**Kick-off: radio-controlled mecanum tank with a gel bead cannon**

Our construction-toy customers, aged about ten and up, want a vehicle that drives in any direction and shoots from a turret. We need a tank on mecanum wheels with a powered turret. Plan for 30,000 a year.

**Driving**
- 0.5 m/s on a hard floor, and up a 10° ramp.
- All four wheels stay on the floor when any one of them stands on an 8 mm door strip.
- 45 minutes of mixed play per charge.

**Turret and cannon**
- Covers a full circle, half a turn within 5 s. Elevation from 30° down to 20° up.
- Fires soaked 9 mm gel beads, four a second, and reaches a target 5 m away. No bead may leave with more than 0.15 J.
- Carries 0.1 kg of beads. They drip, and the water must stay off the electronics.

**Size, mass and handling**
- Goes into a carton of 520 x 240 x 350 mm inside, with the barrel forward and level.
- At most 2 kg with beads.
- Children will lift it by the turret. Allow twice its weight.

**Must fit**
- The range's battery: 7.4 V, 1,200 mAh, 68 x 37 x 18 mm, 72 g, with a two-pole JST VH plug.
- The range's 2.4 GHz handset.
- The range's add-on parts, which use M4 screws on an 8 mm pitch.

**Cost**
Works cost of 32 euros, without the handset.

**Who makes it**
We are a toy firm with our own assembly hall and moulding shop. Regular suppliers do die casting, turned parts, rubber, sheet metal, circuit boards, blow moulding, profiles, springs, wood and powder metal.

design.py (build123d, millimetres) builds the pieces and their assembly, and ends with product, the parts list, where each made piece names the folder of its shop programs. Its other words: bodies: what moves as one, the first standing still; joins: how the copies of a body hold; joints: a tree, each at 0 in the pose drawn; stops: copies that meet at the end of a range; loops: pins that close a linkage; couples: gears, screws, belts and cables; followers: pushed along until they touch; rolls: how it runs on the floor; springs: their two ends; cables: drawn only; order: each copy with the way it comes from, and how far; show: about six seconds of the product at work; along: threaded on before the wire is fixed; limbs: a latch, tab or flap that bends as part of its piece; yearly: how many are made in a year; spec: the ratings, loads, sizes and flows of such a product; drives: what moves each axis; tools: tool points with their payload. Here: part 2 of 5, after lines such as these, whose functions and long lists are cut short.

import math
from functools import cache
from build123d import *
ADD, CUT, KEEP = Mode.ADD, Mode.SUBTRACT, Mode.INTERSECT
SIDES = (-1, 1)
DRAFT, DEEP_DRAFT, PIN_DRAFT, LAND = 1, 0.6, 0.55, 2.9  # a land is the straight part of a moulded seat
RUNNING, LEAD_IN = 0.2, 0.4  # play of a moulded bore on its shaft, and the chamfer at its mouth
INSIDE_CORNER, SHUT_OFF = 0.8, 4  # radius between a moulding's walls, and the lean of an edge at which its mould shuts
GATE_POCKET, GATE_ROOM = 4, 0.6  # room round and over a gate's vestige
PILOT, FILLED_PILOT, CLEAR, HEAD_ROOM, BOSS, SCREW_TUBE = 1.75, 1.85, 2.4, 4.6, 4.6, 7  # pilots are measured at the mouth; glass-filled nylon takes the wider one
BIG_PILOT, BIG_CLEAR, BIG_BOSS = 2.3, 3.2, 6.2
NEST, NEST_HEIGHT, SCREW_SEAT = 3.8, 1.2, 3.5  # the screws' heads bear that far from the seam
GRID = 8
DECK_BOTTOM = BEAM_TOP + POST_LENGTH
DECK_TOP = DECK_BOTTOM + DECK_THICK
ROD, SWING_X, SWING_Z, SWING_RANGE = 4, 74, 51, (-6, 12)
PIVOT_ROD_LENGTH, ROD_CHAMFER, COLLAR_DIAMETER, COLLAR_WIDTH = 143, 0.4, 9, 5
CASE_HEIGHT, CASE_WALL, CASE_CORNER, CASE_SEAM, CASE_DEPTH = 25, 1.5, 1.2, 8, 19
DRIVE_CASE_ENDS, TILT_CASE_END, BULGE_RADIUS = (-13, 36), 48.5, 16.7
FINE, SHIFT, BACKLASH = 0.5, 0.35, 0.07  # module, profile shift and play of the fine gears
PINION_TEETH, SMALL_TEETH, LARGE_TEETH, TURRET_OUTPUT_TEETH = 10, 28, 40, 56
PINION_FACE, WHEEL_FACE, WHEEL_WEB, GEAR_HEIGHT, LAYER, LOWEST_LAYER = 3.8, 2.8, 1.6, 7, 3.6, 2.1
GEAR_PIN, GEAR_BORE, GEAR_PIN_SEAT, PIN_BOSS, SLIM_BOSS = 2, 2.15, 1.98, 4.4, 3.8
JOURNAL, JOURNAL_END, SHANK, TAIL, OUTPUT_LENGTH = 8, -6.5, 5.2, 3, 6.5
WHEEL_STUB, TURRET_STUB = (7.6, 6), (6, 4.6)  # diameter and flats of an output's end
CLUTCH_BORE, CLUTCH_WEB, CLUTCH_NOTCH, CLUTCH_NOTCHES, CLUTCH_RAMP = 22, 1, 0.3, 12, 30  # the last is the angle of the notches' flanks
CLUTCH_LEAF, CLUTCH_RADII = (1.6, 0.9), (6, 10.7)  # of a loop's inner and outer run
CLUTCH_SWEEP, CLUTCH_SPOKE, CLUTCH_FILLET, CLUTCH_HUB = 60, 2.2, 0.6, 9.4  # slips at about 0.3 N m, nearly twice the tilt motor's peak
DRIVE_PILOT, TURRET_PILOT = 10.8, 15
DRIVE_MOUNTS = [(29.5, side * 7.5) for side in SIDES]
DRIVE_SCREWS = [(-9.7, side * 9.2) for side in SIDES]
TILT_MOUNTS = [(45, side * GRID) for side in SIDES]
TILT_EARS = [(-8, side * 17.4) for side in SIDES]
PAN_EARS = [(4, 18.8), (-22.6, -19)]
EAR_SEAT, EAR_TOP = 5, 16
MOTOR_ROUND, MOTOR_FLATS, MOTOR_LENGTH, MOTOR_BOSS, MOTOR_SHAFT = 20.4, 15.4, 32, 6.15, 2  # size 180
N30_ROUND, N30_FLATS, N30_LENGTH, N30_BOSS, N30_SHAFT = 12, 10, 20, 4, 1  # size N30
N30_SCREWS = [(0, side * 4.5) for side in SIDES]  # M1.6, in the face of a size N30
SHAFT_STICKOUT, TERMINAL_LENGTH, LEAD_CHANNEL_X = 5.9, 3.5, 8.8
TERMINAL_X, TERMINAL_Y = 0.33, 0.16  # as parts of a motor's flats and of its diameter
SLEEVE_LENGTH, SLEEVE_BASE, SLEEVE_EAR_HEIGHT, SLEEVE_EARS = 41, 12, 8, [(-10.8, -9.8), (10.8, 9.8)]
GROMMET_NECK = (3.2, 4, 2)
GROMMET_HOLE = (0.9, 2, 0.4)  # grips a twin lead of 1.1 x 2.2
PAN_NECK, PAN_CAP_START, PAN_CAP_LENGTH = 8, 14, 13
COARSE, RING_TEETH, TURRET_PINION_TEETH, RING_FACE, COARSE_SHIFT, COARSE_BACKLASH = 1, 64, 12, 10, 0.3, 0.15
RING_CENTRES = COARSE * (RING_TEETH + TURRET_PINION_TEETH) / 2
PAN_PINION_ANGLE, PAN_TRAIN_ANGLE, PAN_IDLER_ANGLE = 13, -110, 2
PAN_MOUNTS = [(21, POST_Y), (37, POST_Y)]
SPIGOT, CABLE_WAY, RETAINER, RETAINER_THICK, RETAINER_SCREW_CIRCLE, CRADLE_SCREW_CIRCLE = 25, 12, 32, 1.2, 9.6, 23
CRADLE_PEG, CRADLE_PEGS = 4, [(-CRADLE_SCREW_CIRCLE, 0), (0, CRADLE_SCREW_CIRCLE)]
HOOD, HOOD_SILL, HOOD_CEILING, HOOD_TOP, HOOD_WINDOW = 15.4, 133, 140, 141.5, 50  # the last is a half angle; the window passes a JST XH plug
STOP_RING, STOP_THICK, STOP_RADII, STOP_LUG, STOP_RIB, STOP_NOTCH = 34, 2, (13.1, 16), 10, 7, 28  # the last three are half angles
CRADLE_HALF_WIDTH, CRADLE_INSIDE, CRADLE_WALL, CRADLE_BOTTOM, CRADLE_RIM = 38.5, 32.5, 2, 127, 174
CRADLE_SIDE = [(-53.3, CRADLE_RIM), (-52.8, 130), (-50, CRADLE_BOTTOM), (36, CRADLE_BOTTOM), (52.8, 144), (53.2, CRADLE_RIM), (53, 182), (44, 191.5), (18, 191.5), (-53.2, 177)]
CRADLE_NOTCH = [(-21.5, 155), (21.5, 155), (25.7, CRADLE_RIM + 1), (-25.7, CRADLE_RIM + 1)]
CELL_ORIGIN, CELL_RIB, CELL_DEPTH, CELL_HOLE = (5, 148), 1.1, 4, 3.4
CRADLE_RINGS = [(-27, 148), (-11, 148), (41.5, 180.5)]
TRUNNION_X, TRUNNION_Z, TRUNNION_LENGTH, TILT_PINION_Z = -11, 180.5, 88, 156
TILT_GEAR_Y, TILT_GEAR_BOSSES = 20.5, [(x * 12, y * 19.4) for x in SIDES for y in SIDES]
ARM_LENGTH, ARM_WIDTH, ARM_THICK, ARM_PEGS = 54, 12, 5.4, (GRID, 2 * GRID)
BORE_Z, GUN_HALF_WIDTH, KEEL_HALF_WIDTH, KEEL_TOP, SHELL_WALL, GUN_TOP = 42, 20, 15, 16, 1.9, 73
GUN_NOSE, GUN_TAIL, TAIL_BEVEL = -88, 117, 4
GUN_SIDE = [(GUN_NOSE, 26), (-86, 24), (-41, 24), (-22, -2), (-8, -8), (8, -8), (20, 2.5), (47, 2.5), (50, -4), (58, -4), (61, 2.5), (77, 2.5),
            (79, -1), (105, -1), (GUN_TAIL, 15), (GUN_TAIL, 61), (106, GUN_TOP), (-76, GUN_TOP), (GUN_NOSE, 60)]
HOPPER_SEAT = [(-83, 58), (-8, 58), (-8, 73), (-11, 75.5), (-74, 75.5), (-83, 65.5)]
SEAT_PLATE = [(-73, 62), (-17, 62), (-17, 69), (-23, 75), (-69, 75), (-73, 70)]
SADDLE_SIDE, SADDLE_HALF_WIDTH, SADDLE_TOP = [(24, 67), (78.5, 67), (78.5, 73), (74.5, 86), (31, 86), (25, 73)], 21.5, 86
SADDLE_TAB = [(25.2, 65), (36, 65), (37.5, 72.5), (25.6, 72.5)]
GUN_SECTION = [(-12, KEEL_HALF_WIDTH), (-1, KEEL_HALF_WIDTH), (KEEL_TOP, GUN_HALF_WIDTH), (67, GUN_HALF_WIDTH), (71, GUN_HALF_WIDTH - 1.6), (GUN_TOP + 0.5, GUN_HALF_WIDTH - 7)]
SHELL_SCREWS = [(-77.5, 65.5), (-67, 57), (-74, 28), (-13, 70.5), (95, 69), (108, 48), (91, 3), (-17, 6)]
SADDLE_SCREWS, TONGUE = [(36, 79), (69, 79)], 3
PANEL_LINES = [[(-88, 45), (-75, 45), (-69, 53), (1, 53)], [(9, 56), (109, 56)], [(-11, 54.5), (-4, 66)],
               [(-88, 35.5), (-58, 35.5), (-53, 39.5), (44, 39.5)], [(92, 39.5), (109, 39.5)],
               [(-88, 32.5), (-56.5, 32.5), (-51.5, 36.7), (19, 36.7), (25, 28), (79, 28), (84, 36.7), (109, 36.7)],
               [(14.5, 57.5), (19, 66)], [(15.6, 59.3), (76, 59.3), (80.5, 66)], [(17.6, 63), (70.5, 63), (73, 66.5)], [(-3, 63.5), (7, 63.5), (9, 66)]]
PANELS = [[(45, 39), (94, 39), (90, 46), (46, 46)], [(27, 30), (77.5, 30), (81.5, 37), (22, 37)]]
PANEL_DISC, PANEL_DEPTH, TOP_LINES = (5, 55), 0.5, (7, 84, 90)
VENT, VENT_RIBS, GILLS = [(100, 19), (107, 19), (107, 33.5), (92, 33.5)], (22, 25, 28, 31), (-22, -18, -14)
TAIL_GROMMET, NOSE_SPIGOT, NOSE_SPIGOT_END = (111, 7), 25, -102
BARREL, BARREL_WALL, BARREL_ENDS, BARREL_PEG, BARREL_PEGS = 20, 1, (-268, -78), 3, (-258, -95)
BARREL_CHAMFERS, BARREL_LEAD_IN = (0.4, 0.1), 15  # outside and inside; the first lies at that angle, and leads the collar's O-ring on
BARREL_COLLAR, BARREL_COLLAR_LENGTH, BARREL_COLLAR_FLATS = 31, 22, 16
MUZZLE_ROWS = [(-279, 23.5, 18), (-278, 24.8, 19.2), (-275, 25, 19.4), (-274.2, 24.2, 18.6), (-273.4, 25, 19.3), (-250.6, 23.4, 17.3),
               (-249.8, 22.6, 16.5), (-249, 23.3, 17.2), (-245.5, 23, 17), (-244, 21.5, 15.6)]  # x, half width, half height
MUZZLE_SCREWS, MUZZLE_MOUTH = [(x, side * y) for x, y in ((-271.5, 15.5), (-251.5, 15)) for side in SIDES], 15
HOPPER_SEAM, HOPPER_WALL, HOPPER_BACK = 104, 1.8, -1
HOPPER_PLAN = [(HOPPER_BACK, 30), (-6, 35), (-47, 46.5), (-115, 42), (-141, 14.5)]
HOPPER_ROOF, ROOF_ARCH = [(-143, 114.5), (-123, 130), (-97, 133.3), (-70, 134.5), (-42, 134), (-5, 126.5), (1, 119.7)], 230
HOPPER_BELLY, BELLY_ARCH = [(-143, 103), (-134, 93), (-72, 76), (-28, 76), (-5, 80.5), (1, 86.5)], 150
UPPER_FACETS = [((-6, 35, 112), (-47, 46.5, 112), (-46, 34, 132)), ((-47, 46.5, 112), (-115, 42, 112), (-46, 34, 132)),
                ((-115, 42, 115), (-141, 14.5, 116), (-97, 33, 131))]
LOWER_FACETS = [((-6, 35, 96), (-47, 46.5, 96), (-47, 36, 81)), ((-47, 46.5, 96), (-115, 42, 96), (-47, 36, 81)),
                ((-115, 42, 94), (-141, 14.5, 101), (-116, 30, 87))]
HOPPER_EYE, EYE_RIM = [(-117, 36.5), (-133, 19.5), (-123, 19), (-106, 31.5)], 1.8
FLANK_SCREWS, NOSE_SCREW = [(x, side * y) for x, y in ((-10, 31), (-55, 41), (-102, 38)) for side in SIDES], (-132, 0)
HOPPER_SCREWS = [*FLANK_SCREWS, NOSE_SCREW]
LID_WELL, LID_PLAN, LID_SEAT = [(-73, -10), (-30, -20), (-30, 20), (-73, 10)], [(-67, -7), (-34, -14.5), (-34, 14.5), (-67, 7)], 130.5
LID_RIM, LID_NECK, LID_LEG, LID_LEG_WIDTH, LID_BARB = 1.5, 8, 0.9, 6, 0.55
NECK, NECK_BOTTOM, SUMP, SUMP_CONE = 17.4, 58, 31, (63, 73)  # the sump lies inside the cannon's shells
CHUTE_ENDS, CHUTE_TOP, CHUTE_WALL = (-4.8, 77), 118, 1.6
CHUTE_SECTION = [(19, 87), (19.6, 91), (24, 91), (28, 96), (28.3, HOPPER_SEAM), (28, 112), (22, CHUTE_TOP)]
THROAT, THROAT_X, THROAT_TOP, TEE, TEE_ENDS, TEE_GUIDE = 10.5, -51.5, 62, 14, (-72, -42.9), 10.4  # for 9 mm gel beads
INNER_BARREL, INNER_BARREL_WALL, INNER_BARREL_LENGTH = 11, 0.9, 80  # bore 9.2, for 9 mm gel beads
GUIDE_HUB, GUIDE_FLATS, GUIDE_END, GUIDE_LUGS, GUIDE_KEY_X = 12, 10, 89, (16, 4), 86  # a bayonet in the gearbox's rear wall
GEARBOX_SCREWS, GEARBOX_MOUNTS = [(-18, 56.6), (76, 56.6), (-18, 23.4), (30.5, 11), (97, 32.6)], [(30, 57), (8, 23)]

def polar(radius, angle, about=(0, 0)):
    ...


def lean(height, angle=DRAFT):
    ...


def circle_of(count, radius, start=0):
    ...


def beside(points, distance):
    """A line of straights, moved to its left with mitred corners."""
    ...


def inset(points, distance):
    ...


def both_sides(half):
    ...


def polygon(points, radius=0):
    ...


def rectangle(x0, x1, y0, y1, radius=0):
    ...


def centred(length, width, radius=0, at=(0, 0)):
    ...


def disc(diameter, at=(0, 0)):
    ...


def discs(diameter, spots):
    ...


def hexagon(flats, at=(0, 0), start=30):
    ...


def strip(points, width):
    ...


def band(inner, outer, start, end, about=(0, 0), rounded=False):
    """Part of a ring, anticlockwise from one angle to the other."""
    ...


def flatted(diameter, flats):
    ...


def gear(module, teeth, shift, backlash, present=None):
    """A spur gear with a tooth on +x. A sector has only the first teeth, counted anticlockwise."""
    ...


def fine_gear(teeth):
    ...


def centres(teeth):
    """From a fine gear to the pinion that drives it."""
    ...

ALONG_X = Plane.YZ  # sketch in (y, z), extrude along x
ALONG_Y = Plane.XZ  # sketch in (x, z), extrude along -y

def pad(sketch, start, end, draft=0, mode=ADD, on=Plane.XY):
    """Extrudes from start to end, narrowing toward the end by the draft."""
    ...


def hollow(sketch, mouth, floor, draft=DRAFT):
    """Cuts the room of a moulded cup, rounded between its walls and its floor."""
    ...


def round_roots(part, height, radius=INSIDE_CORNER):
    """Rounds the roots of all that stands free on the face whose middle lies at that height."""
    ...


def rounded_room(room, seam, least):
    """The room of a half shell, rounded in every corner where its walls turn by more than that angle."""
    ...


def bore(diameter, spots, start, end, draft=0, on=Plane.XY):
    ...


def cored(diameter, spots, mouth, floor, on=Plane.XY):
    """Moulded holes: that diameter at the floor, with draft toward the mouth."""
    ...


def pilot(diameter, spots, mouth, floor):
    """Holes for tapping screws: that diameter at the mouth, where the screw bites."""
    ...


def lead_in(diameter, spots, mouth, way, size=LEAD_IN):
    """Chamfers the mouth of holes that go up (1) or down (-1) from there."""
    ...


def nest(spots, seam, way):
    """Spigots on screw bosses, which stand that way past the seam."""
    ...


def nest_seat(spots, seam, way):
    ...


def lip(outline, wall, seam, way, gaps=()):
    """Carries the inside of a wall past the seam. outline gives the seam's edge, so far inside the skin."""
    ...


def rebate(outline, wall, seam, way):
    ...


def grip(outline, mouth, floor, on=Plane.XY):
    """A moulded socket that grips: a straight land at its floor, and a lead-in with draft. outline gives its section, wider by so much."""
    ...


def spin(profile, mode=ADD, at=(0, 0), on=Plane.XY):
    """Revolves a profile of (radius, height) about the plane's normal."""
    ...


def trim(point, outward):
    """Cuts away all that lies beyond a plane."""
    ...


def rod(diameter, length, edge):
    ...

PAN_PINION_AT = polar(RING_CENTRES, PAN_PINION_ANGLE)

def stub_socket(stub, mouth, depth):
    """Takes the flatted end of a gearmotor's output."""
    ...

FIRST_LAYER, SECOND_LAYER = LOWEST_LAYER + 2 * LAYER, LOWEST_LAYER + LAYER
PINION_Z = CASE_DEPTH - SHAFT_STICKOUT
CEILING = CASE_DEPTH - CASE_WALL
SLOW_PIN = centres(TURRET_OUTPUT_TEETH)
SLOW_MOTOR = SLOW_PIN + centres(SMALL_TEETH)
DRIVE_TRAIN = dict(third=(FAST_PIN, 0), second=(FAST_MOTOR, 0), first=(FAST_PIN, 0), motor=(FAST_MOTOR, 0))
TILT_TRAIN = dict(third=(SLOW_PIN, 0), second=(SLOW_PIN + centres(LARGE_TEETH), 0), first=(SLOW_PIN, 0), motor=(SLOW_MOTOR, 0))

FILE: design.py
PAN_TRAIN = dict(third=polar(SLOW_PIN, PAN_TRAIN_ANGLE), second=polar(centres(LARGE_TEETH), PAN_IDLER_ANGLE, polar(SLOW_PIN, PAN_TRAIN_ANGLE)),
                 first=polar(SLOW_PIN, PAN_TRAIN_ANGLE), motor=polar(SLOW_MOTOR, PAN_TRAIN_ANGLE))
LONG_PIN, SHORT_PIN, PIN_CHAMFER = 18, 12, 0.35  # knurled where they are pressed in
LONG_PIN_Z, SHORT_PIN_Z = 0, 0.8  # a long pin is pressed down to the anvil under its case, a short one to the floor of its seat
PAN_CASE_MOUNTS = [(x - PAN_PINION_AT[0], PAN_PINION_AT[1] - y) for x, y in PAN_MOUNTS]
TAIL_TOP, RAISED_END, RAISED_TOP, TAIL_BOSS_TOP, TILT_GROMMET_X, PAN_IDLER_BULGE = 22, 6.5, 24, 31, 40.3, 24.4


def drive_outline(wall=0.0, end=DRIVE_CASE_ENDS[1]):
    return rectangle(DRIVE_CASE_ENDS[0] + wall, end - wall, wall - CASE_HEIGHT / 2, CASE_HEIGHT / 2 - wall, CASE_CORNER)


def tilt_outline(wall=0.0):
    return rectangle(0, TILT_CASE_END - wall, wall - CASE_HEIGHT / 2, CASE_HEIGHT / 2 - wall, CASE_CORNER) + disc(2 * (BULGE_RADIUS - wall))


def pan_outline(wall=0.0):
    (x0, y0), (x1, _) = PAN_CASE_MOUNTS
    box = rectangle(x0 - 4.3 + wall, x1 + 4.3 - wall, y0 - 4.3 + wall, -3 - wall, CASE_CORNER if wall else 2)
    return box + disc(2 * (BULGE_RADIUS - wall)) + disc(PAN_IDLER_BULGE - 2 * wall, PAN_TRAIN["second"])


def case_cup(outline, collar):
    """The output side of a gear case, with the pilot round its journal."""
    pad(outline(), CASE_SEAM, 0, DRAFT)
    hollow(outline(CASE_WALL), CASE_SEAM, CASE_WALL)
    pad(disc(collar), 0, -2.5, DRAFT)
    if collar > DRIVE_PILOT:
        pad(disc(collar - 2.4) - disc(DRIVE_PILOT - 0.4), 0, -2.5, mode=CUT)
    cored(JOURNAL + RUNNING, [(0, 0)], CASE_WALL, -2.5)
    lead_in(JOURNAL + RUNNING, [(0, 0)], CASE_WALL, -1)


def cover_cup(outline):
    pad(outline(), CASE_SEAM, CASE_DEPTH, DRAFT)
    hollow(outline(CASE_WALL), CASE_SEAM, CEILING)


def short_pin_seat(at, boss=PIN_BOSS):
    pad(disc(boss, at), 1, SECOND_LAYER - 0.2, DRAFT)
    bore(GEAR_PIN_SEAT, [at], SECOND_LAYER, SHORT_PIN_Z)


def long_pin_seat(at):
    pad(disc(PIN_BOSS - 0.8, at), 1, LOWEST_LAYER - 0.2)
    bore(GEAR_PIN_SEAT, [at], 0, LOWEST_LAYER)


def pin_socket(at, end):
    pad(disc(PIN_BOSS, at), CEILING + 0.5, FIRST_LAYER + GEAR_HEIGHT + 0.2, DRAFT)
    bore(GEAR_PIN + 0.05, [at], CASE_SEAM, end + 0.05)
    lead_in(GEAR_PIN, [at], FIRST_LAYER + GEAR_HEIGHT + 0.2, 1, 0.3)


def tail_bore(floor):
    bore(TAIL + RUNNING + 2 * lean(TAIL_TOP - CEILING, DEEP_DRAFT), [(0, 0)], CEILING, floor, DEEP_DRAFT)
    lead_in(TAIL + RUNNING, [(0, 0)], CEILING, 1, 0.6)


def tail_bearing(root, floor):
    pad(disc(6.4), root, CEILING, DRAFT)
    tail_bore(floor)


def motor_seat(at):
    """The hole for a 180 motor's bearing, and bosses for its sleeve."""
    ears = [(at[0] + x, y) for x, y in SLEEVE_EARS]
    pad(discs(PIN_BOSS - 0.2, ears), CEILING + 0.5, PINION_Z + 0.1, DRAFT)
    pilot(PILOT, ears, CASE_DEPTH, PINION_Z)
    bore(MOTOR_BOSS + 0.15, [at], CEILING, CASE_DEPTH)


def make_drive_case():
    with BuildPart() as case:
        case_cup(drive_outline, DRIVE_PILOT)
        pad(discs(BOSS, DRIVE_MOUNTS + DRIVE_SCREWS), 1, CASE_SEAM, DRAFT)
        short_pin_seat(DRIVE_TRAIN["second"])
        long_pin_seat(DRIVE_TRAIN["third"])
        cored(CLEAR, DRIVE_MOUNTS + DRIVE_SCREWS, CASE_SEAM, 0)
    return case.part


def make_drive_cover():
    with BuildPart() as cover:
        pad(drive_outline(), CASE_SEAM, RAISED_TOP, DRAFT)
        pad(rectangle(RAISED_END, 2 * DRIVE_CASE_ENDS[1], -CASE_HEIGHT, CASE_HEIGHT), RAISED_TOP, CASE_DEPTH, DRAFT, CUT)
        hollow(drive_outline(CASE_WALL), CASE_SEAM, CEILING)
        hollow(drive_outline(CASE_WALL, RAISED_END), CASE_SEAM, RAISED_TOP - CASE_WALL)
        pad(discs(BOSS, DRIVE_MOUNTS), CEILING + 0.5, CASE_SEAM, DRAFT)
        pad(discs(BOSS, DRIVE_SCREWS), RAISED_TOP - 1, CASE_SEAM, DEEP_DRAFT)
        tail_bearing(RAISED_TOP - 1, TAIL_TOP + GATE_ROOM)
        pin_socket(DRIVE_TRAIN["first"], LONG_PIN_Z + LONG_PIN)
        motor_seat(DRIVE_TRAIN["motor"])
        pilot(PILOT, DRIVE_MOUNTS, CASE_SEAM, CEILING)
        pilot(PILOT, DRIVE_SCREWS, CASE_SEAM, RAISED_TOP - CASE_WALL)
    return cover.part


def case_ears(ears):
    pad(discs(BOSS + 1.2, ears), CASE_SEAM, EAR_SEAT, DRAFT)
    cored(CLEAR, ears, CASE_SEAM, EAR_SEAT)


def cover_ears(ears):
    pad(discs(BOSS + 1.2, ears), CASE_SEAM, EAR_TOP, DRAFT)
    pilot(PILOT, ears, CASE_SEAM, EAR_TOP)


def make_tilt_case():
    with BuildPart() as case:
        case_cup(tilt_outline, TURRET_PILOT)
        case_ears(TILT_EARS)
        pad(discs(BOSS, TILT_MOUNTS), 1, CASE_SEAM, DRAFT)
        short_pin_seat(TILT_TRAIN["second"])
        long_pin_seat(TILT_TRAIN["third"])
        cored(CLEAR, TILT_MOUNTS, CASE_SEAM, 0)
    return case.part


def grommet_notch():
    return centred(GROMMET_NECK[0] + 0.1, 5, at=(TILT_GROMMET_X, CASE_HEIGHT / 2))


def make_tilt_cover():
    drum = lambda wall: disc(2 * (BULGE_RADIUS - wall)) & rectangle(-30, 12 - wall, -30, 30)
    inside = drum(CASE_WALL).faces()[0]
    with BuildPart() as cover:
        cover_cup(tilt_outline)
        cover_ears(TILT_EARS)
        pad(discs(BOSS, TILT_MOUNTS), CEILING + 0.5, CASE_SEAM, DRAFT)
        pad(drum(0.3), CASE_DEPTH, RAISED_TOP, DRAFT)
        pad(disc(12.4), RAISED_TOP, TAIL_BOSS_TOP, DRAFT)
        pad(disc(8.6), TAIL_BOSS_TOP, TAIL_BOSS_TOP + 5, DRAFT)
        hollow(inside.fillet_2d(CASE_CORNER, inside.vertices().group_by(Axis.X)[-1]), CASE_SEAM, RAISED_TOP - CASE_WALL)
        pad(disc(9.4), RAISED_TOP - CASE_WALL, TAIL_BOSS_TOP - CASE_WALL, DRAFT, CUT)
        tail_bearing(TAIL_BOSS_TOP - 1, TAIL_BOSS_TOP + 3.4)
        pin_socket(TILT_TRAIN["first"], LONG_PIN_Z + LONG_PIN)
        motor_seat(TILT_TRAIN["motor"])
        pad(grommet_notch(), CASE_SEAM, CASE_SEAM + GROMMET_NECK[1] + 0.1, DRAFT, CUT)
        pad(centred(3, 9, 1, (SLOW_MOTOR + LEAD_CHANNEL_X, 0)), CEILING, CASE_DEPTH, mode=CUT)
        pilot(PILOT, TILT_MOUNTS, CASE_SEAM, CEILING)
    return cover.part


def make_pan_case():
    with BuildPart() as case:
        case_cup(pan_outline, TURRET_PILOT)
        case_ears(PAN_EARS)
        pad(discs(8, PAN_CASE_MOUNTS), 1, CASE_SEAM, DRAFT)
        short_pin_seat(PAN_TRAIN["second"], SLIM_BOSS)
        long_pin_seat(PAN_TRAIN["third"])
        cored(3.1, PAN_CASE_MOUNTS, 0, CASE_SEAM)
    return case.part


def n30_seat(more):
    return flatted(N30_ROUND + more, N30_FLATS + more)


def make_pan_cover():
    motor = Pos(*PAN_TRAIN["motor"])
    with BuildPart() as cover:
        cover_cup(pan_outline)
        cover_ears(PAN_EARS)
        pad(motor * centred(N30_FLATS + 3.6, N30_ROUND + 3.6, 3), CASE_DEPTH, CASE_DEPTH + PAN_NECK, DRAFT)
        pad(disc(6.4), CEILING, TAIL_TOP + 2, DRAFT)
        round_roots(cover, CASE_DEPTH)
        pad(motor * n30_seat(0.5), CASE_DEPTH + PAN_NECK, CASE_DEPTH, DRAFT, CUT)
        bore(N30_BOSS + 0.15, [PAN_TRAIN["motor"]], CEILING, CASE_DEPTH)
        for at in N30_SCREWS:
            spin([(0, CEILING), (1.5, CEILING), (0.9, CEILING + 0.6), (0.9, CASE_DEPTH), (0, CASE_DEPTH)], CUT, at, Plane(motor))
        tail_bore(TAIL_TOP + GATE_ROOM)
        pin_socket(PAN_TRAIN["first"], LONG_PIN_Z + LONG_PIN)
        pad(disc(PIN_BOSS - 1.2, PAN_TRAIN["second"]), CEILING + 0.5, SECOND_LAYER + GEAR_HEIGHT + 0.2, DRAFT)  # keeps the second gear on its pin
    return cover.part


def lead_window():
    return centred(4, 6.4, at=(N30_FLATS / 2 + 0.8, 0))


def make_pan_motor_cap():
    """A soft boot, stretched over the terminals of the N30 motor; z from the motor's front face."""
    end = PAN_CAP_START + PAN_CAP_LENGTH
    with BuildPart() as cap:
        pad(centred(N30_FLATS + 4.4, N30_ROUND + 4.4, 2), PAN_CAP_START, end, DRAFT)
        grip(lambda more: n30_seat(more - 0.4), PAN_CAP_START, N30_LENGTH)
        pad(n30_seat(-1.2), N30_LENGTH, end - 1.6, DRAFT, CUT)
        pad(lead_window(), end, N30_LENGTH + 0.6, SHUT_OFF, CUT)
    return cap.part


def sleeve_outline(wall):
    return flatted(MOTOR_ROUND + 0.9 + 2 * wall, MOTOR_FLATS + 0.9 + 2 * wall)


def sleeve_slots():
    return [*(centred(3.6, 4.6, at=(0, side * (MOTOR_ROUND / 2 + 1.2))) for side in SIDES),
            *(centred(4, 2.6, at=(x * (MOTOR_FLATS / 2 + 1.2), y * TERMINAL_Y * MOTOR_ROUND)) for x in SIDES for y in SIDES)]


def make_motor_sleeve():
    with BuildPart() as sleeve:
        pad(sleeve_outline(CASE_WALL), 0, SLEEVE_LENGTH, DEEP_DRAFT)
        pad([strip([(0, 0), ear], 3) for ear in SLEEVE_EARS], 0, SLEEVE_EAR_HEIGHT, DRAFT)
        pad(discs(BOSS + 0.6, SLEEVE_EARS), 0, SLEEVE_EAR_HEIGHT, DRAFT)
        pad(centred(5.6, 12.4, 1.2, (LEAD_CHANNEL_X, 0)), 0, SLEEVE_BASE, DRAFT)
        pad(sleeve_outline(0), 0, SLEEVE_LENGTH - CASE_WALL, DEEP_DRAFT, CUT)
        pad(centred(3, 9.6, at=(LEAD_CHANNEL_X - 0.3, 0)), 0, SLEEVE_BASE, DEEP_DRAFT, CUT)
        pad(disc(MOTOR_BOSS + 0.4), SLEEVE_LENGTH - 1, MOTOR_LENGTH + 2.05, DRAFT)
        bore(3.4, [(0, 0)], MOTOR_LENGTH, SLEEVE_LENGTH - CASE_WALL, DRAFT)
        pad(sleeve_slots(), SLEEVE_LENGTH, SLEEVE_BASE, DEEP_DRAFT, CUT)
        cored(CLEAR, SLEEVE_EARS, 0, SLEEVE_EAR_HEIGHT)
    return sleeve.part


def grommet_hole():
    return centred(*GROMMET_HOLE)


def make_lead_grommet():
    """The lead leaves along z; the wall that holds the grommet lies just under z = 0."""
    wide, long, wall = GROMMET_NECK
    side = polygon(both_sides([(wide / 2 + 0.5, -wall - 1), (wide / 2 + 0.5, -wall), (wide / 2, -wall), (wide / 2, 0), (wide / 2 + 0.8, 0), (wide / 2 + 0.8, 2)]))
    with BuildPart() as grommet:
        pad(side, -long / 2, long / 2, on=ALONG_Y)
        pad(centred(wide + 1.6, long + 2.4), 0, 2)
        pad(grommet_hole(), -wall - 1, 2, mode=CUT)
    return grommet.part


def make_long_gear_pin():
    return rod(GEAR_PIN, LONG_PIN, PIN_CHAMFER)


def make_short_gear_pin():
    return rod(GEAR_PIN, SHORT_PIN, PIN_CHAMFER)


def motor_pinion(shaft):
    with BuildPart() as pinion:
        extrude(fine_gear(PINION_TEETH), amount=PINION_FACE)
        Hole(0.49 * shaft)
    return pinion.part


def make_motor_pinion():
    return motor_pinion(MOTOR_SHAFT)


def make_pan_motor_pinion():
    return motor_pinion(N30_SHAFT)


def compound_gear(teeth):
    root = FINE * (teeth / 2 - 1.25 - SHIFT)
    with BuildPart() as part:
        pad(fine_gear(PINION_TEETH), 0, PINION_FACE)
        pad(fine_gear(teeth), PINION_FACE, PINION_FACE + WHEEL_FACE)
        bore(2 * root - 2.8, [(0, 0)], PINION_FACE + WHEEL_WEB, GEAR_HEIGHT)
        pad(disc(4), PINION_FACE, GEAR_HEIGHT)
        Hole(GEAR_BORE / 2)
    return part.part


def make_small_compound_gear():
    return compound_gear(SMALL_TEETH)


def make_large_compound_gear():
    return compound_gear(LARGE_TEETH)


OUTPUT_FACE = LOWEST_LAYER - 0.4
OUTPUT_TOP = OUTPUT_FACE + LAYER


def output_shaft(shoulder, stub):
    """Two flats at its end, a journal in the case, a tail in the cover."""
    end = JOURNAL_END - OUTPUT_LENGTH
    pad(disc(JOURNAL + 0.08), shoulder, JOURNAL_END, DEEP_DRAFT)
    pad(flatted(*stub), JOURNAL_END, end)
    pad(disc(SHANK), OUTPUT_TOP, CEILING - 0.2, DRAFT)
    pad(disc(TAIL), OUTPUT_TOP, TAIL_TOP)
    pilot(FILLED_PILOT, [(0, 0)], end, OUTPUT_TOP - 1.5)


def make_wheel_output_gear():
    root = FINE * (LARGE_TEETH / 2 - 1.25 - SHIFT)
    with BuildPart() as part:
        pad(fine_gear(LARGE_TEETH), OUTPUT_FACE, OUTPUT_TOP)
        pad(disc(2 * root - 3) - disc(JOURNAL - 1.2), OUTPUT_TOP - 1.6, OUTPUT_TOP, mode=CUT)
        output_shaft(OUTPUT_FACE, WHEEL_STUB)
    return part.part


def clutch_teeth(count, play=0.0):
    root, tip, top = CLUTCH_BORE / 2 - 0.8, CLUTCH_BORE / 2 + CLUTCH_NOTCH + play, 0.2 + play / 2
    foot = top + lean(tip - root, 90 - CLUTCH_RAMP)
    tooth = polygon([(root, -foot), (tip, -top), (tip, top), (root, foot)])
    return [Rot(0, 0, k * 360 / count) * tooth for k in range(count)]


def make_turret_output_gear():
    """The notched ring of the clutch that saves the teeth when a hand forces the turret or the cannon."""
    with BuildPart() as ring:
        pad(fine_gear(TURRET_OUTPUT_TEETH), OUTPUT_FACE, OUTPUT_TOP)
        pad(disc(CLUTCH_BORE) + clutch_teeth(CLUTCH_NOTCHES, 0.02), OUTPUT_FACE + CLUTCH_WEB, OUTPUT_TOP, mode=CUT)
        bore(JOURNAL + 0.2, [(0, 0)], OUTPUT_FACE, OUTPUT_TOP)
    return ring.part


def make_turret_output_shaft():
    """Two looped leaves press their teeth into the ring. Each is symmetric, so the clutch slips alike both ways."""
    (inner, outer), under = CLUTCH_RADII, OUTPUT_FACE + CLUTCH_WEB + 0.1
    leaf = band(inner, outer, -CLUTCH_SWEEP, CLUTCH_SWEEP, rounded=True) - band(inner + CLUTCH_LEAF[0], outer - CLUTCH_LEAF[1], -CLUTCH_SWEEP, CLUTCH_SWEEP, rounded=True)
    with BuildPart() as shaft:
        pad(disc(CLUTCH_HUB) + centred(2 * inner + CLUTCH_LEAF[0], CLUTCH_SPOKE) + leaf + Rot(0, 0, 180) * leaf + clutch_teeth(2), under, OUTPUT_TOP)
        fillet(shaft.edges().filter_by(Axis.Z).filter_by_position(Axis.X, -inner, inner).filter_by_position(Axis.Y, -CLUTCH_SPOKE, CLUTCH_SPOKE), CLUTCH_FILLET)
        output_shaft(under, TURRET_STUB)
    return shaft.part


# Turret

RING_ROOT = COARSE * (RING_TEETH / 2 - 1.25 - COARSE_SHIFT)
PAN_GEAR_Z = DECK_BOTTOM - JOURNAL_END
RETAINER_SCREWS, CRADLE_SCREWS = circle_of(3, RETAINER_SCREW_CIRCLE, 60), circle_of(4, CRADLE_SCREW_CIRCLE, 45)
SPIGOT_END = DECK_BOTTOM - 0.2
PAN_GATE = (CABLE_WAY / 2 + 4, 0)  # the pan gear's gate, under a pocket of the cradle
TILT_PINION_X = TRUNNION_X - math.sqrt(RING_CENTRES**2 - (TRUNNION_Z - TILT_PINION_Z) ** 2)
CRADLE_MOUNTS = [(TILT_PINION_X + x, TILT_PINION_Z + y) for x, y in TILT_MOUNTS]


def ring_gear():
    return gear(COARSE, RING_TEETH, -COARSE_SHIFT, COARSE_BACKLASH)


def make_turret_pinion():
    with BuildPart() as pinion:
        pad(gear(COARSE, TURRET_PINION_TEETH, COARSE_SHIFT, COARSE_BACKLASH), 0, RING_FACE - 2)
        pad(disc(9), RING_FACE - 2, RING_FACE - 0.2, DRAFT)
        stub_socket(TURRET_STUB, 0, OUTPUT_LENGTH + 0.1)
        bore(HEAD_ROOM, [(0, 0)], RING_FACE, OUTPUT_LENGTH + 1.4)
        bore(CLEAR, [(0, 0)], 0, RING_FACE)
    return pinion.part


def make_pan_gear():
    web = CRADLE_BOTTOM - 2.4
    with BuildPart() as part:
        pad(ring_gear(), PAN_GEAR_Z, PAN_GEAR_Z + RING_FACE)
        pad(disc(2 * RING_ROOT - 2), PAN_GEAR_Z + RING_FACE, CRADLE_BOTTOM)
        pad(disc(2 * RING_ROOT - 4.4), PAN_GEAR_Z, web, DRAFT, CUT)  # ribs, spigot and thrust ring
        pad([strip([polar(SPIGOT / 2 - 1, a), polar(RING_ROOT - 1, a)], 1.4) for a in range(45, 405, 90)], web + 0.5, PAN_GEAR_Z + 1, DRAFT)
        pad(discs(BIG_BOSS, CRADLE_SCREWS), web + 0.5, PAN_GEAR_Z, DRAFT)
        pad(disc(STOP_RING + 4.4), web + 0.5, DECK_TOP + 0.05, DRAFT)
        bore(2 * STOP_RADII[1] + 0.8, [(0, 0)], DECK_TOP, web, DRAFT)
        bore(STOP_RING + 0.6, [(0, 0)], DECK_TOP, DECK_TOP + STOP_THICK + 0.3, DRAFT)
        pad(disc(SPIGOT + 0.3), web + 0.5, SPIGOT_END, DEEP_DRAFT)
        bore(SPIGOT - 4, [(0, 0)], SPIGOT_END, web, DRAFT)
        pad(band(SPIGOT / 2 - 0.5, STOP_RADII[1] + 1, -STOP_RIB, STOP_RIB), web + 0.5, DECK_TOP + STOP_THICK + 0.3, DEEP_DRAFT)
        pad(discs(BOSS + 0.4, RETAINER_SCREWS), web + 0.5, SPIGOT_END, DEEP_DRAFT)
        pilot(PILOT, RETAINER_SCREWS, SPIGOT_END, web)
        pilot(BIG_PILOT, CRADLE_SCREWS, CRADLE_BOTTOM, PAN_GEAR_Z + 1.2)
        bore(CABLE_WAY, [(0, 0)], CRADLE_BOTTOM, web)
        bore(CRADLE_PEG + RUNNING, CRADLE_PEGS, CRADLE_BOTTOM, web)
    return part.part


def make_pan_stop():
    """The pan gear's rib drags this ring until its peg meets the end of the deck's notch, so the turret stops after a whole turn."""
    with BuildPart() as ring:
        pad(disc(STOP_RING) - disc(SPIGOT + 0.5), 0, STOP_THICK)
        pad(band(*STOP_RADII, 180 - STOP_LUG, 180 + STOP_LUG), 0.2 - LAND, STOP_THICK + LAND)
    return ring.part


def make_pan_retainer():
    with BuildPart() as ring:
        with BuildSketch():
            Circle(RETAINER / 2)
            Circle(CABLE_WAY / 2, mode=CUT)
            with Locations(*RETAINER_SCREWS):
                Circle(CLEAR / 2, mode=CUT)
        extrude(amount=RETAINER_THICK)
    return ring.part


def honeycomb(origin, columns, rows):
    return [(origin[0] + GRID * (i + k % 2 / 2), origin[1] + k * GRID * math.sin(math.radians(60))) for k in rows for i in columns]

def make_tilt_gear():
    web = 1.8
    cells = [at for at in honeycomb((0, 0), range(-3, 3), range(-2, 3)) if 1 < math.hypot(*at) < 2 * GRID + 0.1]
    with BuildPart() as part:
        pad(ring_gear(), 0, RING_FACE)
        pad(disc(2 * RING_ROOT - 4), RING_FACE, web, DRAFT, CUT)
        with BuildPart(mode=Mode.PRIVATE) as ribs:
            spokes = [strip([polar(2 * GRID, a), polar(RING_ROOT - 1, a)], 1.4) for a in (0, 30, 90, 150, 180, 210, 270, 330)]
            pad(spokes, web, RING_FACE - 1, DRAFT)
            pad(hexagon(GRID + CELL_RIB + 0.4) + [hexagon(GRID + CELL_RIB + 0.4, at) for at in cells], web, RING_FACE - 1, DEEP_DRAFT)
            pad(discs(6.6, TILT_GEAR_BOSSES), web, RING_FACE - 0.5, DRAFT)
            pad([hexagon(GRID - CELL_RIB, at) for at in cells], RING_FACE - 1, web, DRAFT, CUT)
        add(ribs.part)
        pad(disc(7.4), RING_FACE - 1, CRADLE_INSIDE - TILT_GEAR_Y, DRAFT)
        bore(ROD, cells, 0, web)
        cored(3.3, TILT_GEAR_BOSSES, RING_FACE, 0)
        cored(ROD + RUNNING, [(0, 0)], CRADLE_INSIDE - TILT_GEAR_Y, 0)
        lead_in(ROD + 2 * RUNNING, [(0, 0)], CRADLE_INSIDE - TILT_GEAR_Y, -1)
    return part.part


def make_tilt_arm():
    """Pegs into a tilt gear, and is screwed to the cannon's keel; z from the keel's face."""
    outline = rectangle(0, ARM_LENGTH, -ARM_WIDTH / 2, ARM_WIDTH / 2) + discs(ARM_WIDTH, [(0, 0), (ARM_LENGTH, 0)])
    with BuildPart() as arm:
        pad(outline, 0, ARM_THICK, DRAFT)
        pad(rectangle(4.2, ARM_LENGTH - 5.4, 1.8 - ARM_WIDTH / 2, ARM_WIDTH / 2 - 1.8, 1), 0, ARM_THICK - 1.8, DRAFT, CUT)
        pad(discs(ROD + 0.08, [(x, 0) for x in ARM_PEGS]), ARM_THICK, ARM_THICK + 3)
        bore(8, [(ARM_LENGTH, 0)], ARM_THICK, 3, DRAFT)
        bore(BIG_CLEAR, [(ARM_LENGTH, 0)], 0, ARM_THICK)
        cored(ROD + RUNNING, [(0, 0)], 0, ARM_THICK)
    return arm.part


def make_trunnion_shaft():
    return rod(ROD, TRUNNION_LENGTH, ROD_CHAMFER)


def cradle_holes(side):
    """Ringed holes in the left (1) or right (-1) wall, as (diameter, place)."""
    holes = [(ROD + 0.1, (TRUNNION_X, TRUNNION_Z)), *((CELL_HOLE, at) for at in CRADLE_RINGS)]
    if side > 0:
        return [*holes[:1], holes[-1], (TURRET_PILOT + 0.2, (TILT_PINION_X, TILT_PINION_Z)), *((CLEAR, at) for at in CRADLE_MOUNTS)]
    return [*holes, *((HEAD_ROOM, at) for at in CRADLE_MOUNTS)]  # a driver reaches the tilt motor's screws through these


def cradle_cells(side):
    """The pockets of one wall, and the middles of those that are whole."""
    field = polygon(inset(CRADLE_SIDE, 1.5)) - [disc(max(d + 2.4, 5.6), at) for d, at in cradle_holes(side)]
    if side > 0:
        field -= disc(4, (TILT_PINION_X + SLOW_PIN, TILT_PINION_Z))  # keeps the tilt drive's long pin in
    pockets, whole = [], []
    for at in honeycomb(CELL_ORIGIN, range(-8, 7), range(-3, 7)):
        cell = hexagon(GRID - CELL_RIB, at)
        rest = cell & field
        pockets += [face for face in (rest.faces() if rest else []) if face.area > 1.2 * face.outer_wire().length / 2 and not face.inner_wires()]
        whole += [at] * bool(rest and rest.area > 0.97 * cell.area)
    return pockets, whole


def cradle_pins(side, whole):
    with BuildPart() as pins:
        pad([*discs(CELL_HOLE + 0.1, whole), *(disc(d + 0.1, at) for d, at in cradle_holes(side))], side * CRADLE_HALF_WIDTH, side * (CRADLE_INSIDE - 0.5), DEEP_DRAFT, on=ALONG_Y)
    return pins.part


def cable_way():
    """Up through the cradle's floor; it narrows behind the hood's window."""
    with BuildPart() as way_up:
        spin([(0, CRADLE_BOTTOM), (CABLE_WAY / 2 + lean(HOOD_SILL - CRADLE_BOTTOM), CRADLE_BOTTOM), (CABLE_WAY / 2, HOOD_SILL),
              (CABLE_WAY / 2 - lean(HOOD_CEILING - HOOD_SILL, SHUT_OFF), HOOD_CEILING), (0, HOOD_CEILING)])
    return way_up.part


def make_cradle():
    floor, top = CRADLE_BOTTOM + CRADLE_WALL, max(z for _, z in CRADLE_SIDE) + 1
    well = inset([(CRADLE_SIDE[0][0] - 0.2, top + 2), *CRADLE_SIDE[1:5], (CRADLE_SIDE[5][0] + 0.2, top + 2)], CRADLE_WALL)
    inside = CRADLE_INSIDE + lean(top - floor, DEEP_DRAFT)
    with BuildPart() as cradle:
        pad(polygon(CRADLE_SIDE), -CRADLE_HALF_WIDTH, CRADLE_HALF_WIDTH, on=ALONG_Y)
        with BuildPart(mode=Mode.PRIVATE) as room:
            pad(polygon(well), -CRADLE_HALF_WIDTH, CRADLE_HALF_WIDTH, on=ALONG_Y)
            pad(centred(140, 2 * inside), top, CRADLE_BOTTOM, DEEP_DRAFT, KEEP)
            fillet(room.edges() - room.faces().sort_by(Axis.Z)[-1].edges(), INSIDE_CORNER)
        add(room.part, mode=CUT)
        pad(centred(140, 2 * inside), top, CRADLE_RIM, DEEP_DRAFT, CUT)
        pad(polygon(CRADLE_NOTCH), 45, 60, mode=CUT, on=ALONG_X)
        bore(BIG_CLEAR, CRADLE_SCREWS, CRADLE_BOTTOM, floor)
        bore(GATE_POCKET, [PAN_GATE], CRADLE_BOTTOM, CRADLE_BOTTOM + GATE_ROOM, 20)
        for at in CRADLE_PEGS:
            spin([(0, floor), (CRADLE_PEG / 2, floor), (CRADLE_PEG / 2, CRADLE_BOTTOM - 1.6), (CRADLE_PEG / 2 - LEAD_IN, CRADLE_BOTTOM - 2), (0, CRADLE_BOTTOM - 2)], at=at)
        pad(disc(HOOD), floor, HOOD_TOP, DRAFT)  # roofs the cable way, so that the beads' water drains by the honeycomb and not onto the board
        pad(band(CABLE_WAY / 2 - 0.7, HOOD, -HOOD_WINDOW, HOOD_WINDOW), HOOD_TOP, HOOD_SILL, DRAFT, CUT)
        add(cable_way(), mode=CUT)
        for side in SIDES:
            pockets, whole = cradle_cells(side)
            face = side * CRADLE_HALF_WIDTH
            pad(pockets, face, face - side * CELL_DEPTH, DRAFT, CUT, ALONG_Y)
            add(cradle_pins(side, whole), mode=CUT)
    return cradle.part


# Cannon shells: the left one (1) lies above z = 0, the right one (-1) below

BORE_AXIS = Plane((0, BORE_Z, 0), x_dir=(0, 1, 0), z_dir=(1, 0, 0))
THROAT_AXIS = Plane((THROAT_X, 0, 0), x_dir=(1, 0, 0), z_dir=(0, 1, 0))
TAIL_AXIS = Plane((*TAIL_GROMMET, 0), x_dir=(0, 0, 1), z_dir=(0.8, -0.6, 0))
SADDLE_BLOCK = [*((x, 60) for x, _ in SADDLE_SIDE[:2]), *SADDLE_SIDE[2:]]
GEARBOX_EAR, SHELL_RIB = 2.5, 1.8


def across(half_section, wall):
    """A section of the cannon as (y, z), from the points of its left half."""
    return polygon(inset([*half_section, *((y, -z) for y, z in reversed(half_section))], wall))


@cache
def shell_body(wall):
    """The left half of the cannon, that much inside its skin."""
    wide, keel = GUN_HALF_WIDTH, KEEL_HALF_WIDTH
    with BuildPart() as body:
        pad(polygon(inset(GUN_SIDE, wall)), 0, wide + 1)
        draft(body.faces().filter_by(Plane.XY, reverse=True), Plane.XY, 1.5)
        pad(across(GUN_SECTION, wall), -120, 130, mode=KEEP, on=ALONG_X)
        pad(polygon(inset([(-60, -20), (108, -20), (88.5, KEEL_TOP - 1), (-60, KEEL_TOP - 1)], -wall)), wide + 2, keel - wall, 8, CUT)
        for (x0, y0), (x1, y1) in zip(GUN_SIDE[-4:-2], GUN_SIDE[-5:-3]):
            outward = (Vector(y0 - y1, x1 - x0, 0).normalized() * 4 + Vector(0, 0, 7)).normalized()
            trim(Vector(x0, y0, wide - TAIL_BEVEL) - outward * wall, outward)
        pad(polygon(inset(HOPPER_SEAT, wall)), 0, wide - wall, 1.5)
        with BuildPart(mode=Mode.PRIVATE) as saddle:
            pad(polygon(inset(SADDLE_BLOCK, wall)), 0, wide + 3, 1.5)
            pad(across([(55, wide - 3), (67, wide - 3), (67.3, SADDLE_HALF_WIDTH), (GUN_TOP, SADDLE_HALF_WIDTH), (SADDLE_TOP + 1, 14.5)], wall), 0, 90, mode=KEEP, on=ALONG_X)
        add(saddle.part)
        if wall < 1:
            pad(polygon(SEAT_PLATE), wide - wall, wide + 1.5 - wall, 40)
    return body.part


def shell_seam(wall):
    return polygon(inset(GUN_SIDE, wall)) + polygon(inset(HOPPER_SEAT, wall)) + polygon(inset(SADDLE_BLOCK, wall))


def shell_openings():
    """What passes through the seam between the shells."""
    with BuildPart() as openings:
        pad(disc(BARREL + 0.15), NOSE_SPIGOT_END - 1, BARREL_ENDS[1] + 0.1, on=BORE_AXIS)
        pad(disc(SUMP + 0.4), GUN_TOP - 4, GUN_TOP + 4, on=THROAT_AXIS)
        pad(rectangle(SADDLE_SCREWS[0][0] - 3.7, SADDLE_SCREWS[1][0] + 3.7, SADDLE_SCREWS[0][1] - 4.2, SADDLE_TOP + 1), -TONGUE / 2 - 0.05, TONGUE / 2 + 0.05)
        pad(centred(GROMMET_NECK[1] + 0.1, GROMMET_NECK[0] + 0.1), -3, 1, on=TAIL_AXIS)
    return openings.part


def shell(side):
    wide, keel, roof = GUN_HALF_WIDTH, KEEL_HALF_WIDTH, GUN_HALF_WIDTH - 1
    with BuildPart() as half:
        add(shell_body(0))
        add(rounded_room(shell_body(SHELL_WALL), 0, 45), mode=CUT)
        with BuildPart(mode=Mode.PRIVATE) as nose:
            spin([(0, GUN_NOSE + 1), (NOSE_SPIGOT / 2, GUN_NOSE + 1), (NOSE_SPIGOT / 2, NOSE_SPIGOT_END + 1), (NOSE_SPIGOT / 2 - 1, NOSE_SPIGOT_END), (0, NOSE_SPIGOT_END)], on=BORE_AXIS)
            trim((0, 0, 0), (0, 0, -1))
        add(nose.part)
        with BuildPart(mode=Mode.PRIVATE) as inside:  # ribs and bosses
            pad([rectangle(BARREL_ENDS[1] - 1.5, BARREL_ENDS[1] + 2, GUN_SIDE[1][1], BORE_Z + 12.5), centred(SHELL_RIB, 19, at=(TEE_ENDS[0] + 4, BORE_Z)), centred(19, SHELL_RIB, at=(THROAT_X, NECK_BOTTOM - 3))], roof, 0, DEEP_DRAFT)
            pad(discs(SCREW_TUBE if side < 0 else BOSS + 0.6, SHELL_SCREWS + SADDLE_SCREWS), roof, 0, DEEP_DRAFT)
            pad([disc(7.6), disc(BIG_BOSS, (ARM_LENGTH, 0)) + centred(10, 3.6, at=(ARM_LENGTH, -2.4))], keel, 0, DEEP_DRAFT)
            if side > 0:
                pad(discs(BOSS + 0.4, GEARBOX_MOUNTS), roof, GEARBOX_EAR, DEEP_DRAFT)
                pad(centred(SHELL_RIB, GUIDE_FLATS + 6, at=(GUIDE_KEY_X + SHELL_RIB / 2, BORE_Z)), roof, 0, DEEP_DRAFT)  # keeps the spring guide from turning back
                pad(centred(3, GUIDE_FLATS + 0.3, at=(GUIDE_KEY_X + SHELL_RIB / 2, BORE_Z)), 0, GUIDE_HUB / 2 + 0.3, DEEP_DRAFT, CUT)
            add(shell_body(SHELL_WALL / 2), mode=KEEP)
        add(inside.part)
        add(shell_openings(), mode=CUT)
        bore(INNER_BARREL + 0.1, [(0, 0)], BARREL_ENDS[1], TEE_ENDS[0] - 1, on=BORE_AXIS)
        bore(TEE + 0.3, [(0, 0)], TEE_ENDS[0], THROAT_X, on=BORE_AXIS)
        bore(TEE + 0.1, [(0, 0)], BORE_Z, NECK_BOTTOM, on=THROAT_AXIS)
        pad(disc(BARREL_PEG - 0.15, (BARREL_PEGS[1], BORE_Z)), BARREL / 2 + 1, BARREL / 2 - 1.6)
        cored(ROD + RUNNING, [(0, 0)], 0, keel + 0.5)
        pilot(BIG_PILOT, [(ARM_LENGTH, 0)], keel + 1, 2)
        if side < 0:
            bore(CLEAR, SHELL_SCREWS + SADDLE_SCREWS, 0, wide)
            bore(HEAD_ROOM + 0.3, SHELL_SCREWS, wide + 2, SCREW_SEAT, DEEP_DRAFT)
            bore(HEAD_ROOM + 0.3, SADDLE_SCREWS, wide + 2, 4, DEEP_DRAFT)
            nest_seat(SHELL_SCREWS, 0, 1)
            lip(shell_seam, SHELL_WALL, 0, -1, [centred(10, NOSE_SPIGOT + 2, at=(GUN_NOSE, BORE_Z)), centred(SUMP + 3, 10, at=(THROAT_X, GUN_TOP)), disc(10, TAIL_GROMMET),
                                                rectangle(SADDLE_SIDE[0][0], SADDLE_SIDE[1][0], SADDLE_TOP - 4, SADDLE_TOP)])
        else:
            rebate(shell_seam, SHELL_WALL, 0, 1)
            nest(SHELL_SCREWS, 0, -1)
            pilot(PILOT, SHELL_SCREWS, -NEST_HEIGHT, 14.5)
            pilot(PILOT, SADDLE_SCREWS, TONGUE / 2, 14.5)
            pilot(PILOT, GEARBOX_MOUNTS, GEARBOX_EAR, 17)
        with BuildPart(mode=Mode.PRIVATE) as sunk:
            pad([hexagon(6, at) for at in SADDLE_SCREWS], wide + 2, keel - 1, DRAFT)
            add(shell_body(SHELL_WALL / 2), mode=CUT)
        add(sunk.part, mode=CUT)
        lines = [*(strip(line, 1) for line in PANEL_LINES), *map(polygon, PANELS), disc(7, PANEL_DISC), *(centred(1.4, 6, at=(x, 29)) for x in GILLS)]
        pad(lines, wide + 0.1, wide - PANEL_DEPTH, mode=CUT)
        groove = polygon([(GUN_TAIL - 8.5, wide + 1), (GUN_TAIL - 8.5, wide - PANEL_DEPTH), (GUN_TAIL - 7.2, wide - PANEL_DEPTH), (GUN_TAIL, wide - TAIL_BEVEL - 0.6), (GUN_TAIL, wide + 1)])
        for y in (line[-1][1] for line in PANEL_LINES if line[-1][0] > GUN_TAIL - 8.5):
            pad(groove, -y - 0.5, -y + 0.5, mode=CUT, on=ALONG_Y)
        shoulder = rectangle(66, GUN_TOP + 1, wide - 8, wide + 1) - across(GUN_SECTION, PANEL_DEPTH)
        for x in TOP_LINES:
            pad(shoulder, x - 0.5, x + 0.5, mode=CUT, on=ALONG_X)
        pad(polygon(SADDLE_TAB), wide - 0.6, SADDLE_HALF_WIDTH + 0.5, 5)
        pad(polygon(VENT) - [centred(30, 1, at=(100, y)) for y in VENT_RIBS], wide + 0.1, wide - 0.8, mode=CUT)
        pad([polygon([(x - 1.3, GUN_TOP + 0.7), (x + 1.3, GUN_TOP + 0.7), (x, GUN_TOP - 0.6)]) for x in TOP_LINES], 0, wide, mode=CUT)
        if side < 0:
            mirror(about=Plane.XY, mode=Mode.REPLACE)
    return half.part


def make_left_shell():
    return shell(1)


def make_right_shell():
    return shell(-1)


def make_outer_barrel():
    """z is the cannon's x; the shells' pegs enter along y, the muzzle's along x."""
    (outside, inside), outer, inner = BARREL_CHAMFERS, BARREL / 2, BARREL / 2 - BARREL_WALL
    end = [(inner, inside), (inner + inside, 0), (outer - outside, 0), (outer, outside / lean(1, BARREL_LEAD_IN))]
    with BuildPart() as barrel:
        spin([*((r, BARREL_ENDS[0] + z) for r, z in end), *((r, BARREL_ENDS[1] - z) for r, z in reversed(end))])
        bore(BARREL_PEG, [(0, BARREL_PEGS[0])], -BARREL, BARREL, on=ALONG_X)
        bore(BARREL_PEG, [(0, BARREL_PEGS[1])], -BARREL, BARREL, on=ALONG_Y)
    return barrel.part


COLLAR_FRONT = GUN_NOSE - BARREL_COLLAR_LENGTH
COLLAR_RING_SEAT = COLLAR_FRONT + 3


def make_barrel_collar():
    back, nose, outer = GUN_NOSE - 0.1, NOSE_SPIGOT_END - 0.3, BARREL_COLLAR / 2
    slide, seat = BARREL / 2 + 0.1, BARREL / 2 + 1.2  # the seat squeezes an O-ring 20 x 1.5 onto the barrel
    with BuildPart() as collar:
        with BuildSketch(Plane.XZ) as profile:
            Polygon((NOSE_SPIGOT / 2 + 0.4, back), (NOSE_SPIGOT / 2 + 0.15, nose), (seat + 0.5, nose), (seat, COLLAR_RING_SEAT + LAND), (seat, COLLAR_RING_SEAT),
                    (slide + 0.05, COLLAR_RING_SEAT), (slide, COLLAR_FRONT), (outer - 0.4, COLLAR_FRONT), (outer, back), align=None)
            fillet(profile.vertices().group_by(Axis.Y)[0].sort_by(Axis.X)[-1], 3)
        revolve()
        pad(polygon(circle_of(BARREL_COLLAR_FLATS, outer + 0.1, 180 / BARREL_COLLAR_FLATS)), back, COLLAR_FRONT, DRAFT, KEEP)
    return collar.part


def diamond(x, half_width, half_height):
    return Plane.YZ.offset(x) * polygon([(half_width + 4.2, 0), (0, half_height + 2.1), (-half_width - 4.2, 0), (0, -half_height - 2.1)], 6.5)


def muzzle_openings():
    with BuildPart() as openings:
        pad(disc(BARREL + 0.15), BARREL_ENDS[0] - 0.1, MUZZLE_ROWS[-1][0] + 1, on=ALONG_X)
        pad(disc(MUZZLE_MOUTH), MUZZLE_ROWS[0][0] - 2, BARREL_ENDS[0], on=ALONG_X)
    return openings.part


def muzzle_half(side):
    """The upper (1) or lower (-1) half; z from the bore."""
    (front, *big), (back, *small) = MUZZLE_ROWS[0], MUZZLE_ROWS[-1]
    with BuildPart() as skin:
        loft([diamond(*row) for row in MUZZLE_ROWS], ruled=True)
        pad(rectangle(front + 0.05, back - 0.05, -40, 40), 0, 30, DRAFT, KEEP)
    with BuildPart() as room:
        loft([diamond(front + 2, big[0] - 1.7, big[1] - 1.1), diamond(back - 2, small[0] - 1.7, small[1] - 0.9)], ruled=True)
        pad(rectangle(front + 2.1, back - 2.1, -40, 40), 0, 30, DRAFT, KEEP)
        pad(discs(SCREW_TUBE if side > 0 else BOSS + 0.6, MUZZLE_SCREWS), 20, 0, DEEP_DRAFT, CUT)
        pad([centred(2.4, BARREL + 3, at=(BARREL_ENDS[0], 0)), disc(4.4, (BARREL_PEGS[0], 0))], 20, 0, DEEP_DRAFT, CUT)
    with BuildPart() as half:
        add(skin.part)
        add(room.part, mode=CUT)
        with BuildPart(mode=Mode.PRIVATE) as lip:
            spin([(0, front + 1), (MUZZLE_MOUTH / 2 + 2.6, front + 1), (MUZZLE_MOUTH / 2 + 1, front - 0.8), (0, front - 0.8)], on=ALONG_X)
            trim((0, 0, 0), (0, 0, -1))
        add(lip.part)
        add(muzzle_openings(), mode=CUT)
        pad(disc(BARREL_PEG - 0.15, (BARREL_PEGS[0], 0)), BARREL / 2 + 1, BARREL / 2 - 1.6)
        if side > 0:
            cored(CLEAR, MUZZLE_SCREWS, 20, 0)
            bore(HEAD_ROOM + 0.3, MUZZLE_SCREWS, 20, SCREW_SEAT, DEEP_DRAFT)
            nest_seat(MUZZLE_SCREWS, 0, 1)
        else:
            nest(MUZZLE_SCREWS, 0, -1)
            cored(PILOT - 0.1, MUZZLE_SCREWS, 20, -NEST_HEIGHT)
            mirror(about=Plane.XY, mode=Mode.REPLACE)
    return half.part


def make_upper_muzzle():
    return muzzle_half(1)


def make_lower_muzzle():
    return muzzle_half(-1)


# Hopper and chute: upper (1) and lower (-1) halves


def facet(points, side, wall=0.0):
    """The plane through three points of the hopper's right side, or its mirror image, facing outward."""
    a, b, c = (Vector(x, side * y, z) for x, y, z in points)
    normal = (b - a).cross(c - a).normalized()
    normal *= math.copysign(1, normal.Y * side)
    return Plane(a - normal * wall, z_dir=normal)


def hopper_seam(wall):
    return polygon(inset([*HOPPER_PLAN, *((x, -y) for x, y in reversed(HOPPER_PLAN))], wall))


@cache
def hopper_body(half, wall):
    line, arch, facets = (HOPPER_ROOF, ROOF_ARCH, UPPER_FACETS) if half > 0 else (HOPPER_BELLY, BELLY_ARCH, LOWER_FACETS)
    axis = HOPPER_SEAM - half * arch
    crown = beside(line, -half * wall)
    with BuildPart() as body:
        pad(hopper_seam(wall), HOPPER_SEAM, HOPPER_SEAM + half * 35, 1.5)
        section = (Plane.XZ.location * polygon([*crown, (crown[-1][0], axis), (crown[0][0], axis)])).rotate(Axis((0, 0, axis), (1, 0, 0)), -30)
        revolve(section, Axis((0, 0, axis), (1, 0, 0)), 60, mode=KEEP)
        for points in facets:
            for side in SIDES:
                split(bisect_by=facet(points, side, wall), keep=Keep.BOTTOM)
    return body.part


def chute_section(wall=0.0):
    section = polygon(inset(both_sides(CHUTE_SECTION), wall)).faces()[0]
    return section.fillet_2d(INSIDE_CORNER, section.vertices().group_by(Axis.Y)[0]) if wall > 0 else section


def chute_seam(wall):
    half = max(y for y, _ in CHUTE_SECTION) - wall
    return rectangle(*CHUTE_ENDS, -half, half)


def hopper_openings():
    with BuildPart() as opening:
        pad(chute_section(-0.1), CHUTE_ENDS[0] + 1.4, HOPPER_BACK + 2, on=ALONG_X)
    return opening.part


def make_upper_hopper():
    top = HOPPER_SEAM + 34
    with BuildPart() as hopper:
        add(hopper_body(1, 0))
        with BuildPart(mode=Mode.PRIVATE) as room:
            add(rounded_room(hopper_body(1, HOPPER_WALL), HOPPER_SEAM, 20))
            pad(polygon(inset(LID_WELL, -3.2), 4), top, LID_SEAT - HOPPER_WALL, 20, CUT)
        add(room.part, mode=CUT)
        pad(polygon(inset(LID_WELL, -1.6), 3.4), top, LID_SEAT, 20, CUT)
        pad(polygon(inset(LID_PLAN, -0.1), 3), LID_SEAT - 1, LID_SEAT - LID_NECK, DEEP_DRAFT)
        pad(polygon(inset(LID_PLAN, LID_RIM), 1.5), LID_SEAT, LID_SEAT - LID_NECK, DEEP_DRAFT, CUT)
        for spots, skin in ((FLANK_SCREWS, -0.4), ([NOSE_SCREW], HOPPER_WALL / 2)):
            with BuildPart(mode=Mode.PRIVATE) as bosses:
                pad(discs(BOSS + 0.8, spots), top, HOPPER_SEAM, DEEP_DRAFT)
                add(hopper_body(1, skin), mode=KEEP)
            add(bosses.part)
        for side in SIDES:
            outline = [(x, side * y) for x, y in HOPPER_EYE]
            with BuildPart(mode=Mode.PRIVATE) as rim:
                pad(polygon(inset(outline, -EYE_RIM), 2), HOPPER_SEAM + 8, top, 3)
                split(bisect_by=facet(UPPER_FACETS[-1], side, 0.9), keep=Keep.TOP)
                add(hopper_body(1, -0.6), mode=KEEP)
            add(rim.part)
            with BuildPart(mode=Mode.PRIVATE) as eye:
                pad(polygon(outline, 1), top, HOPPER_SEAM + 8, 3)
                split(bisect_by=facet(UPPER_FACETS[-1], side, 0.7), keep=Keep.TOP)
            add(eye.part, mode=CUT)
        add(hopper_openings(), mode=CUT)
        rebate(hopper_seam, HOPPER_WALL, HOPPER_SEAM, 1)
        nest(HOPPER_SCREWS, HOPPER_SEAM, -1)
        pilot(PILOT, HOPPER_SCREWS, HOPPER_SEAM - NEST_HEIGHT, HOPPER_SEAM + 11)
    return hopper.part
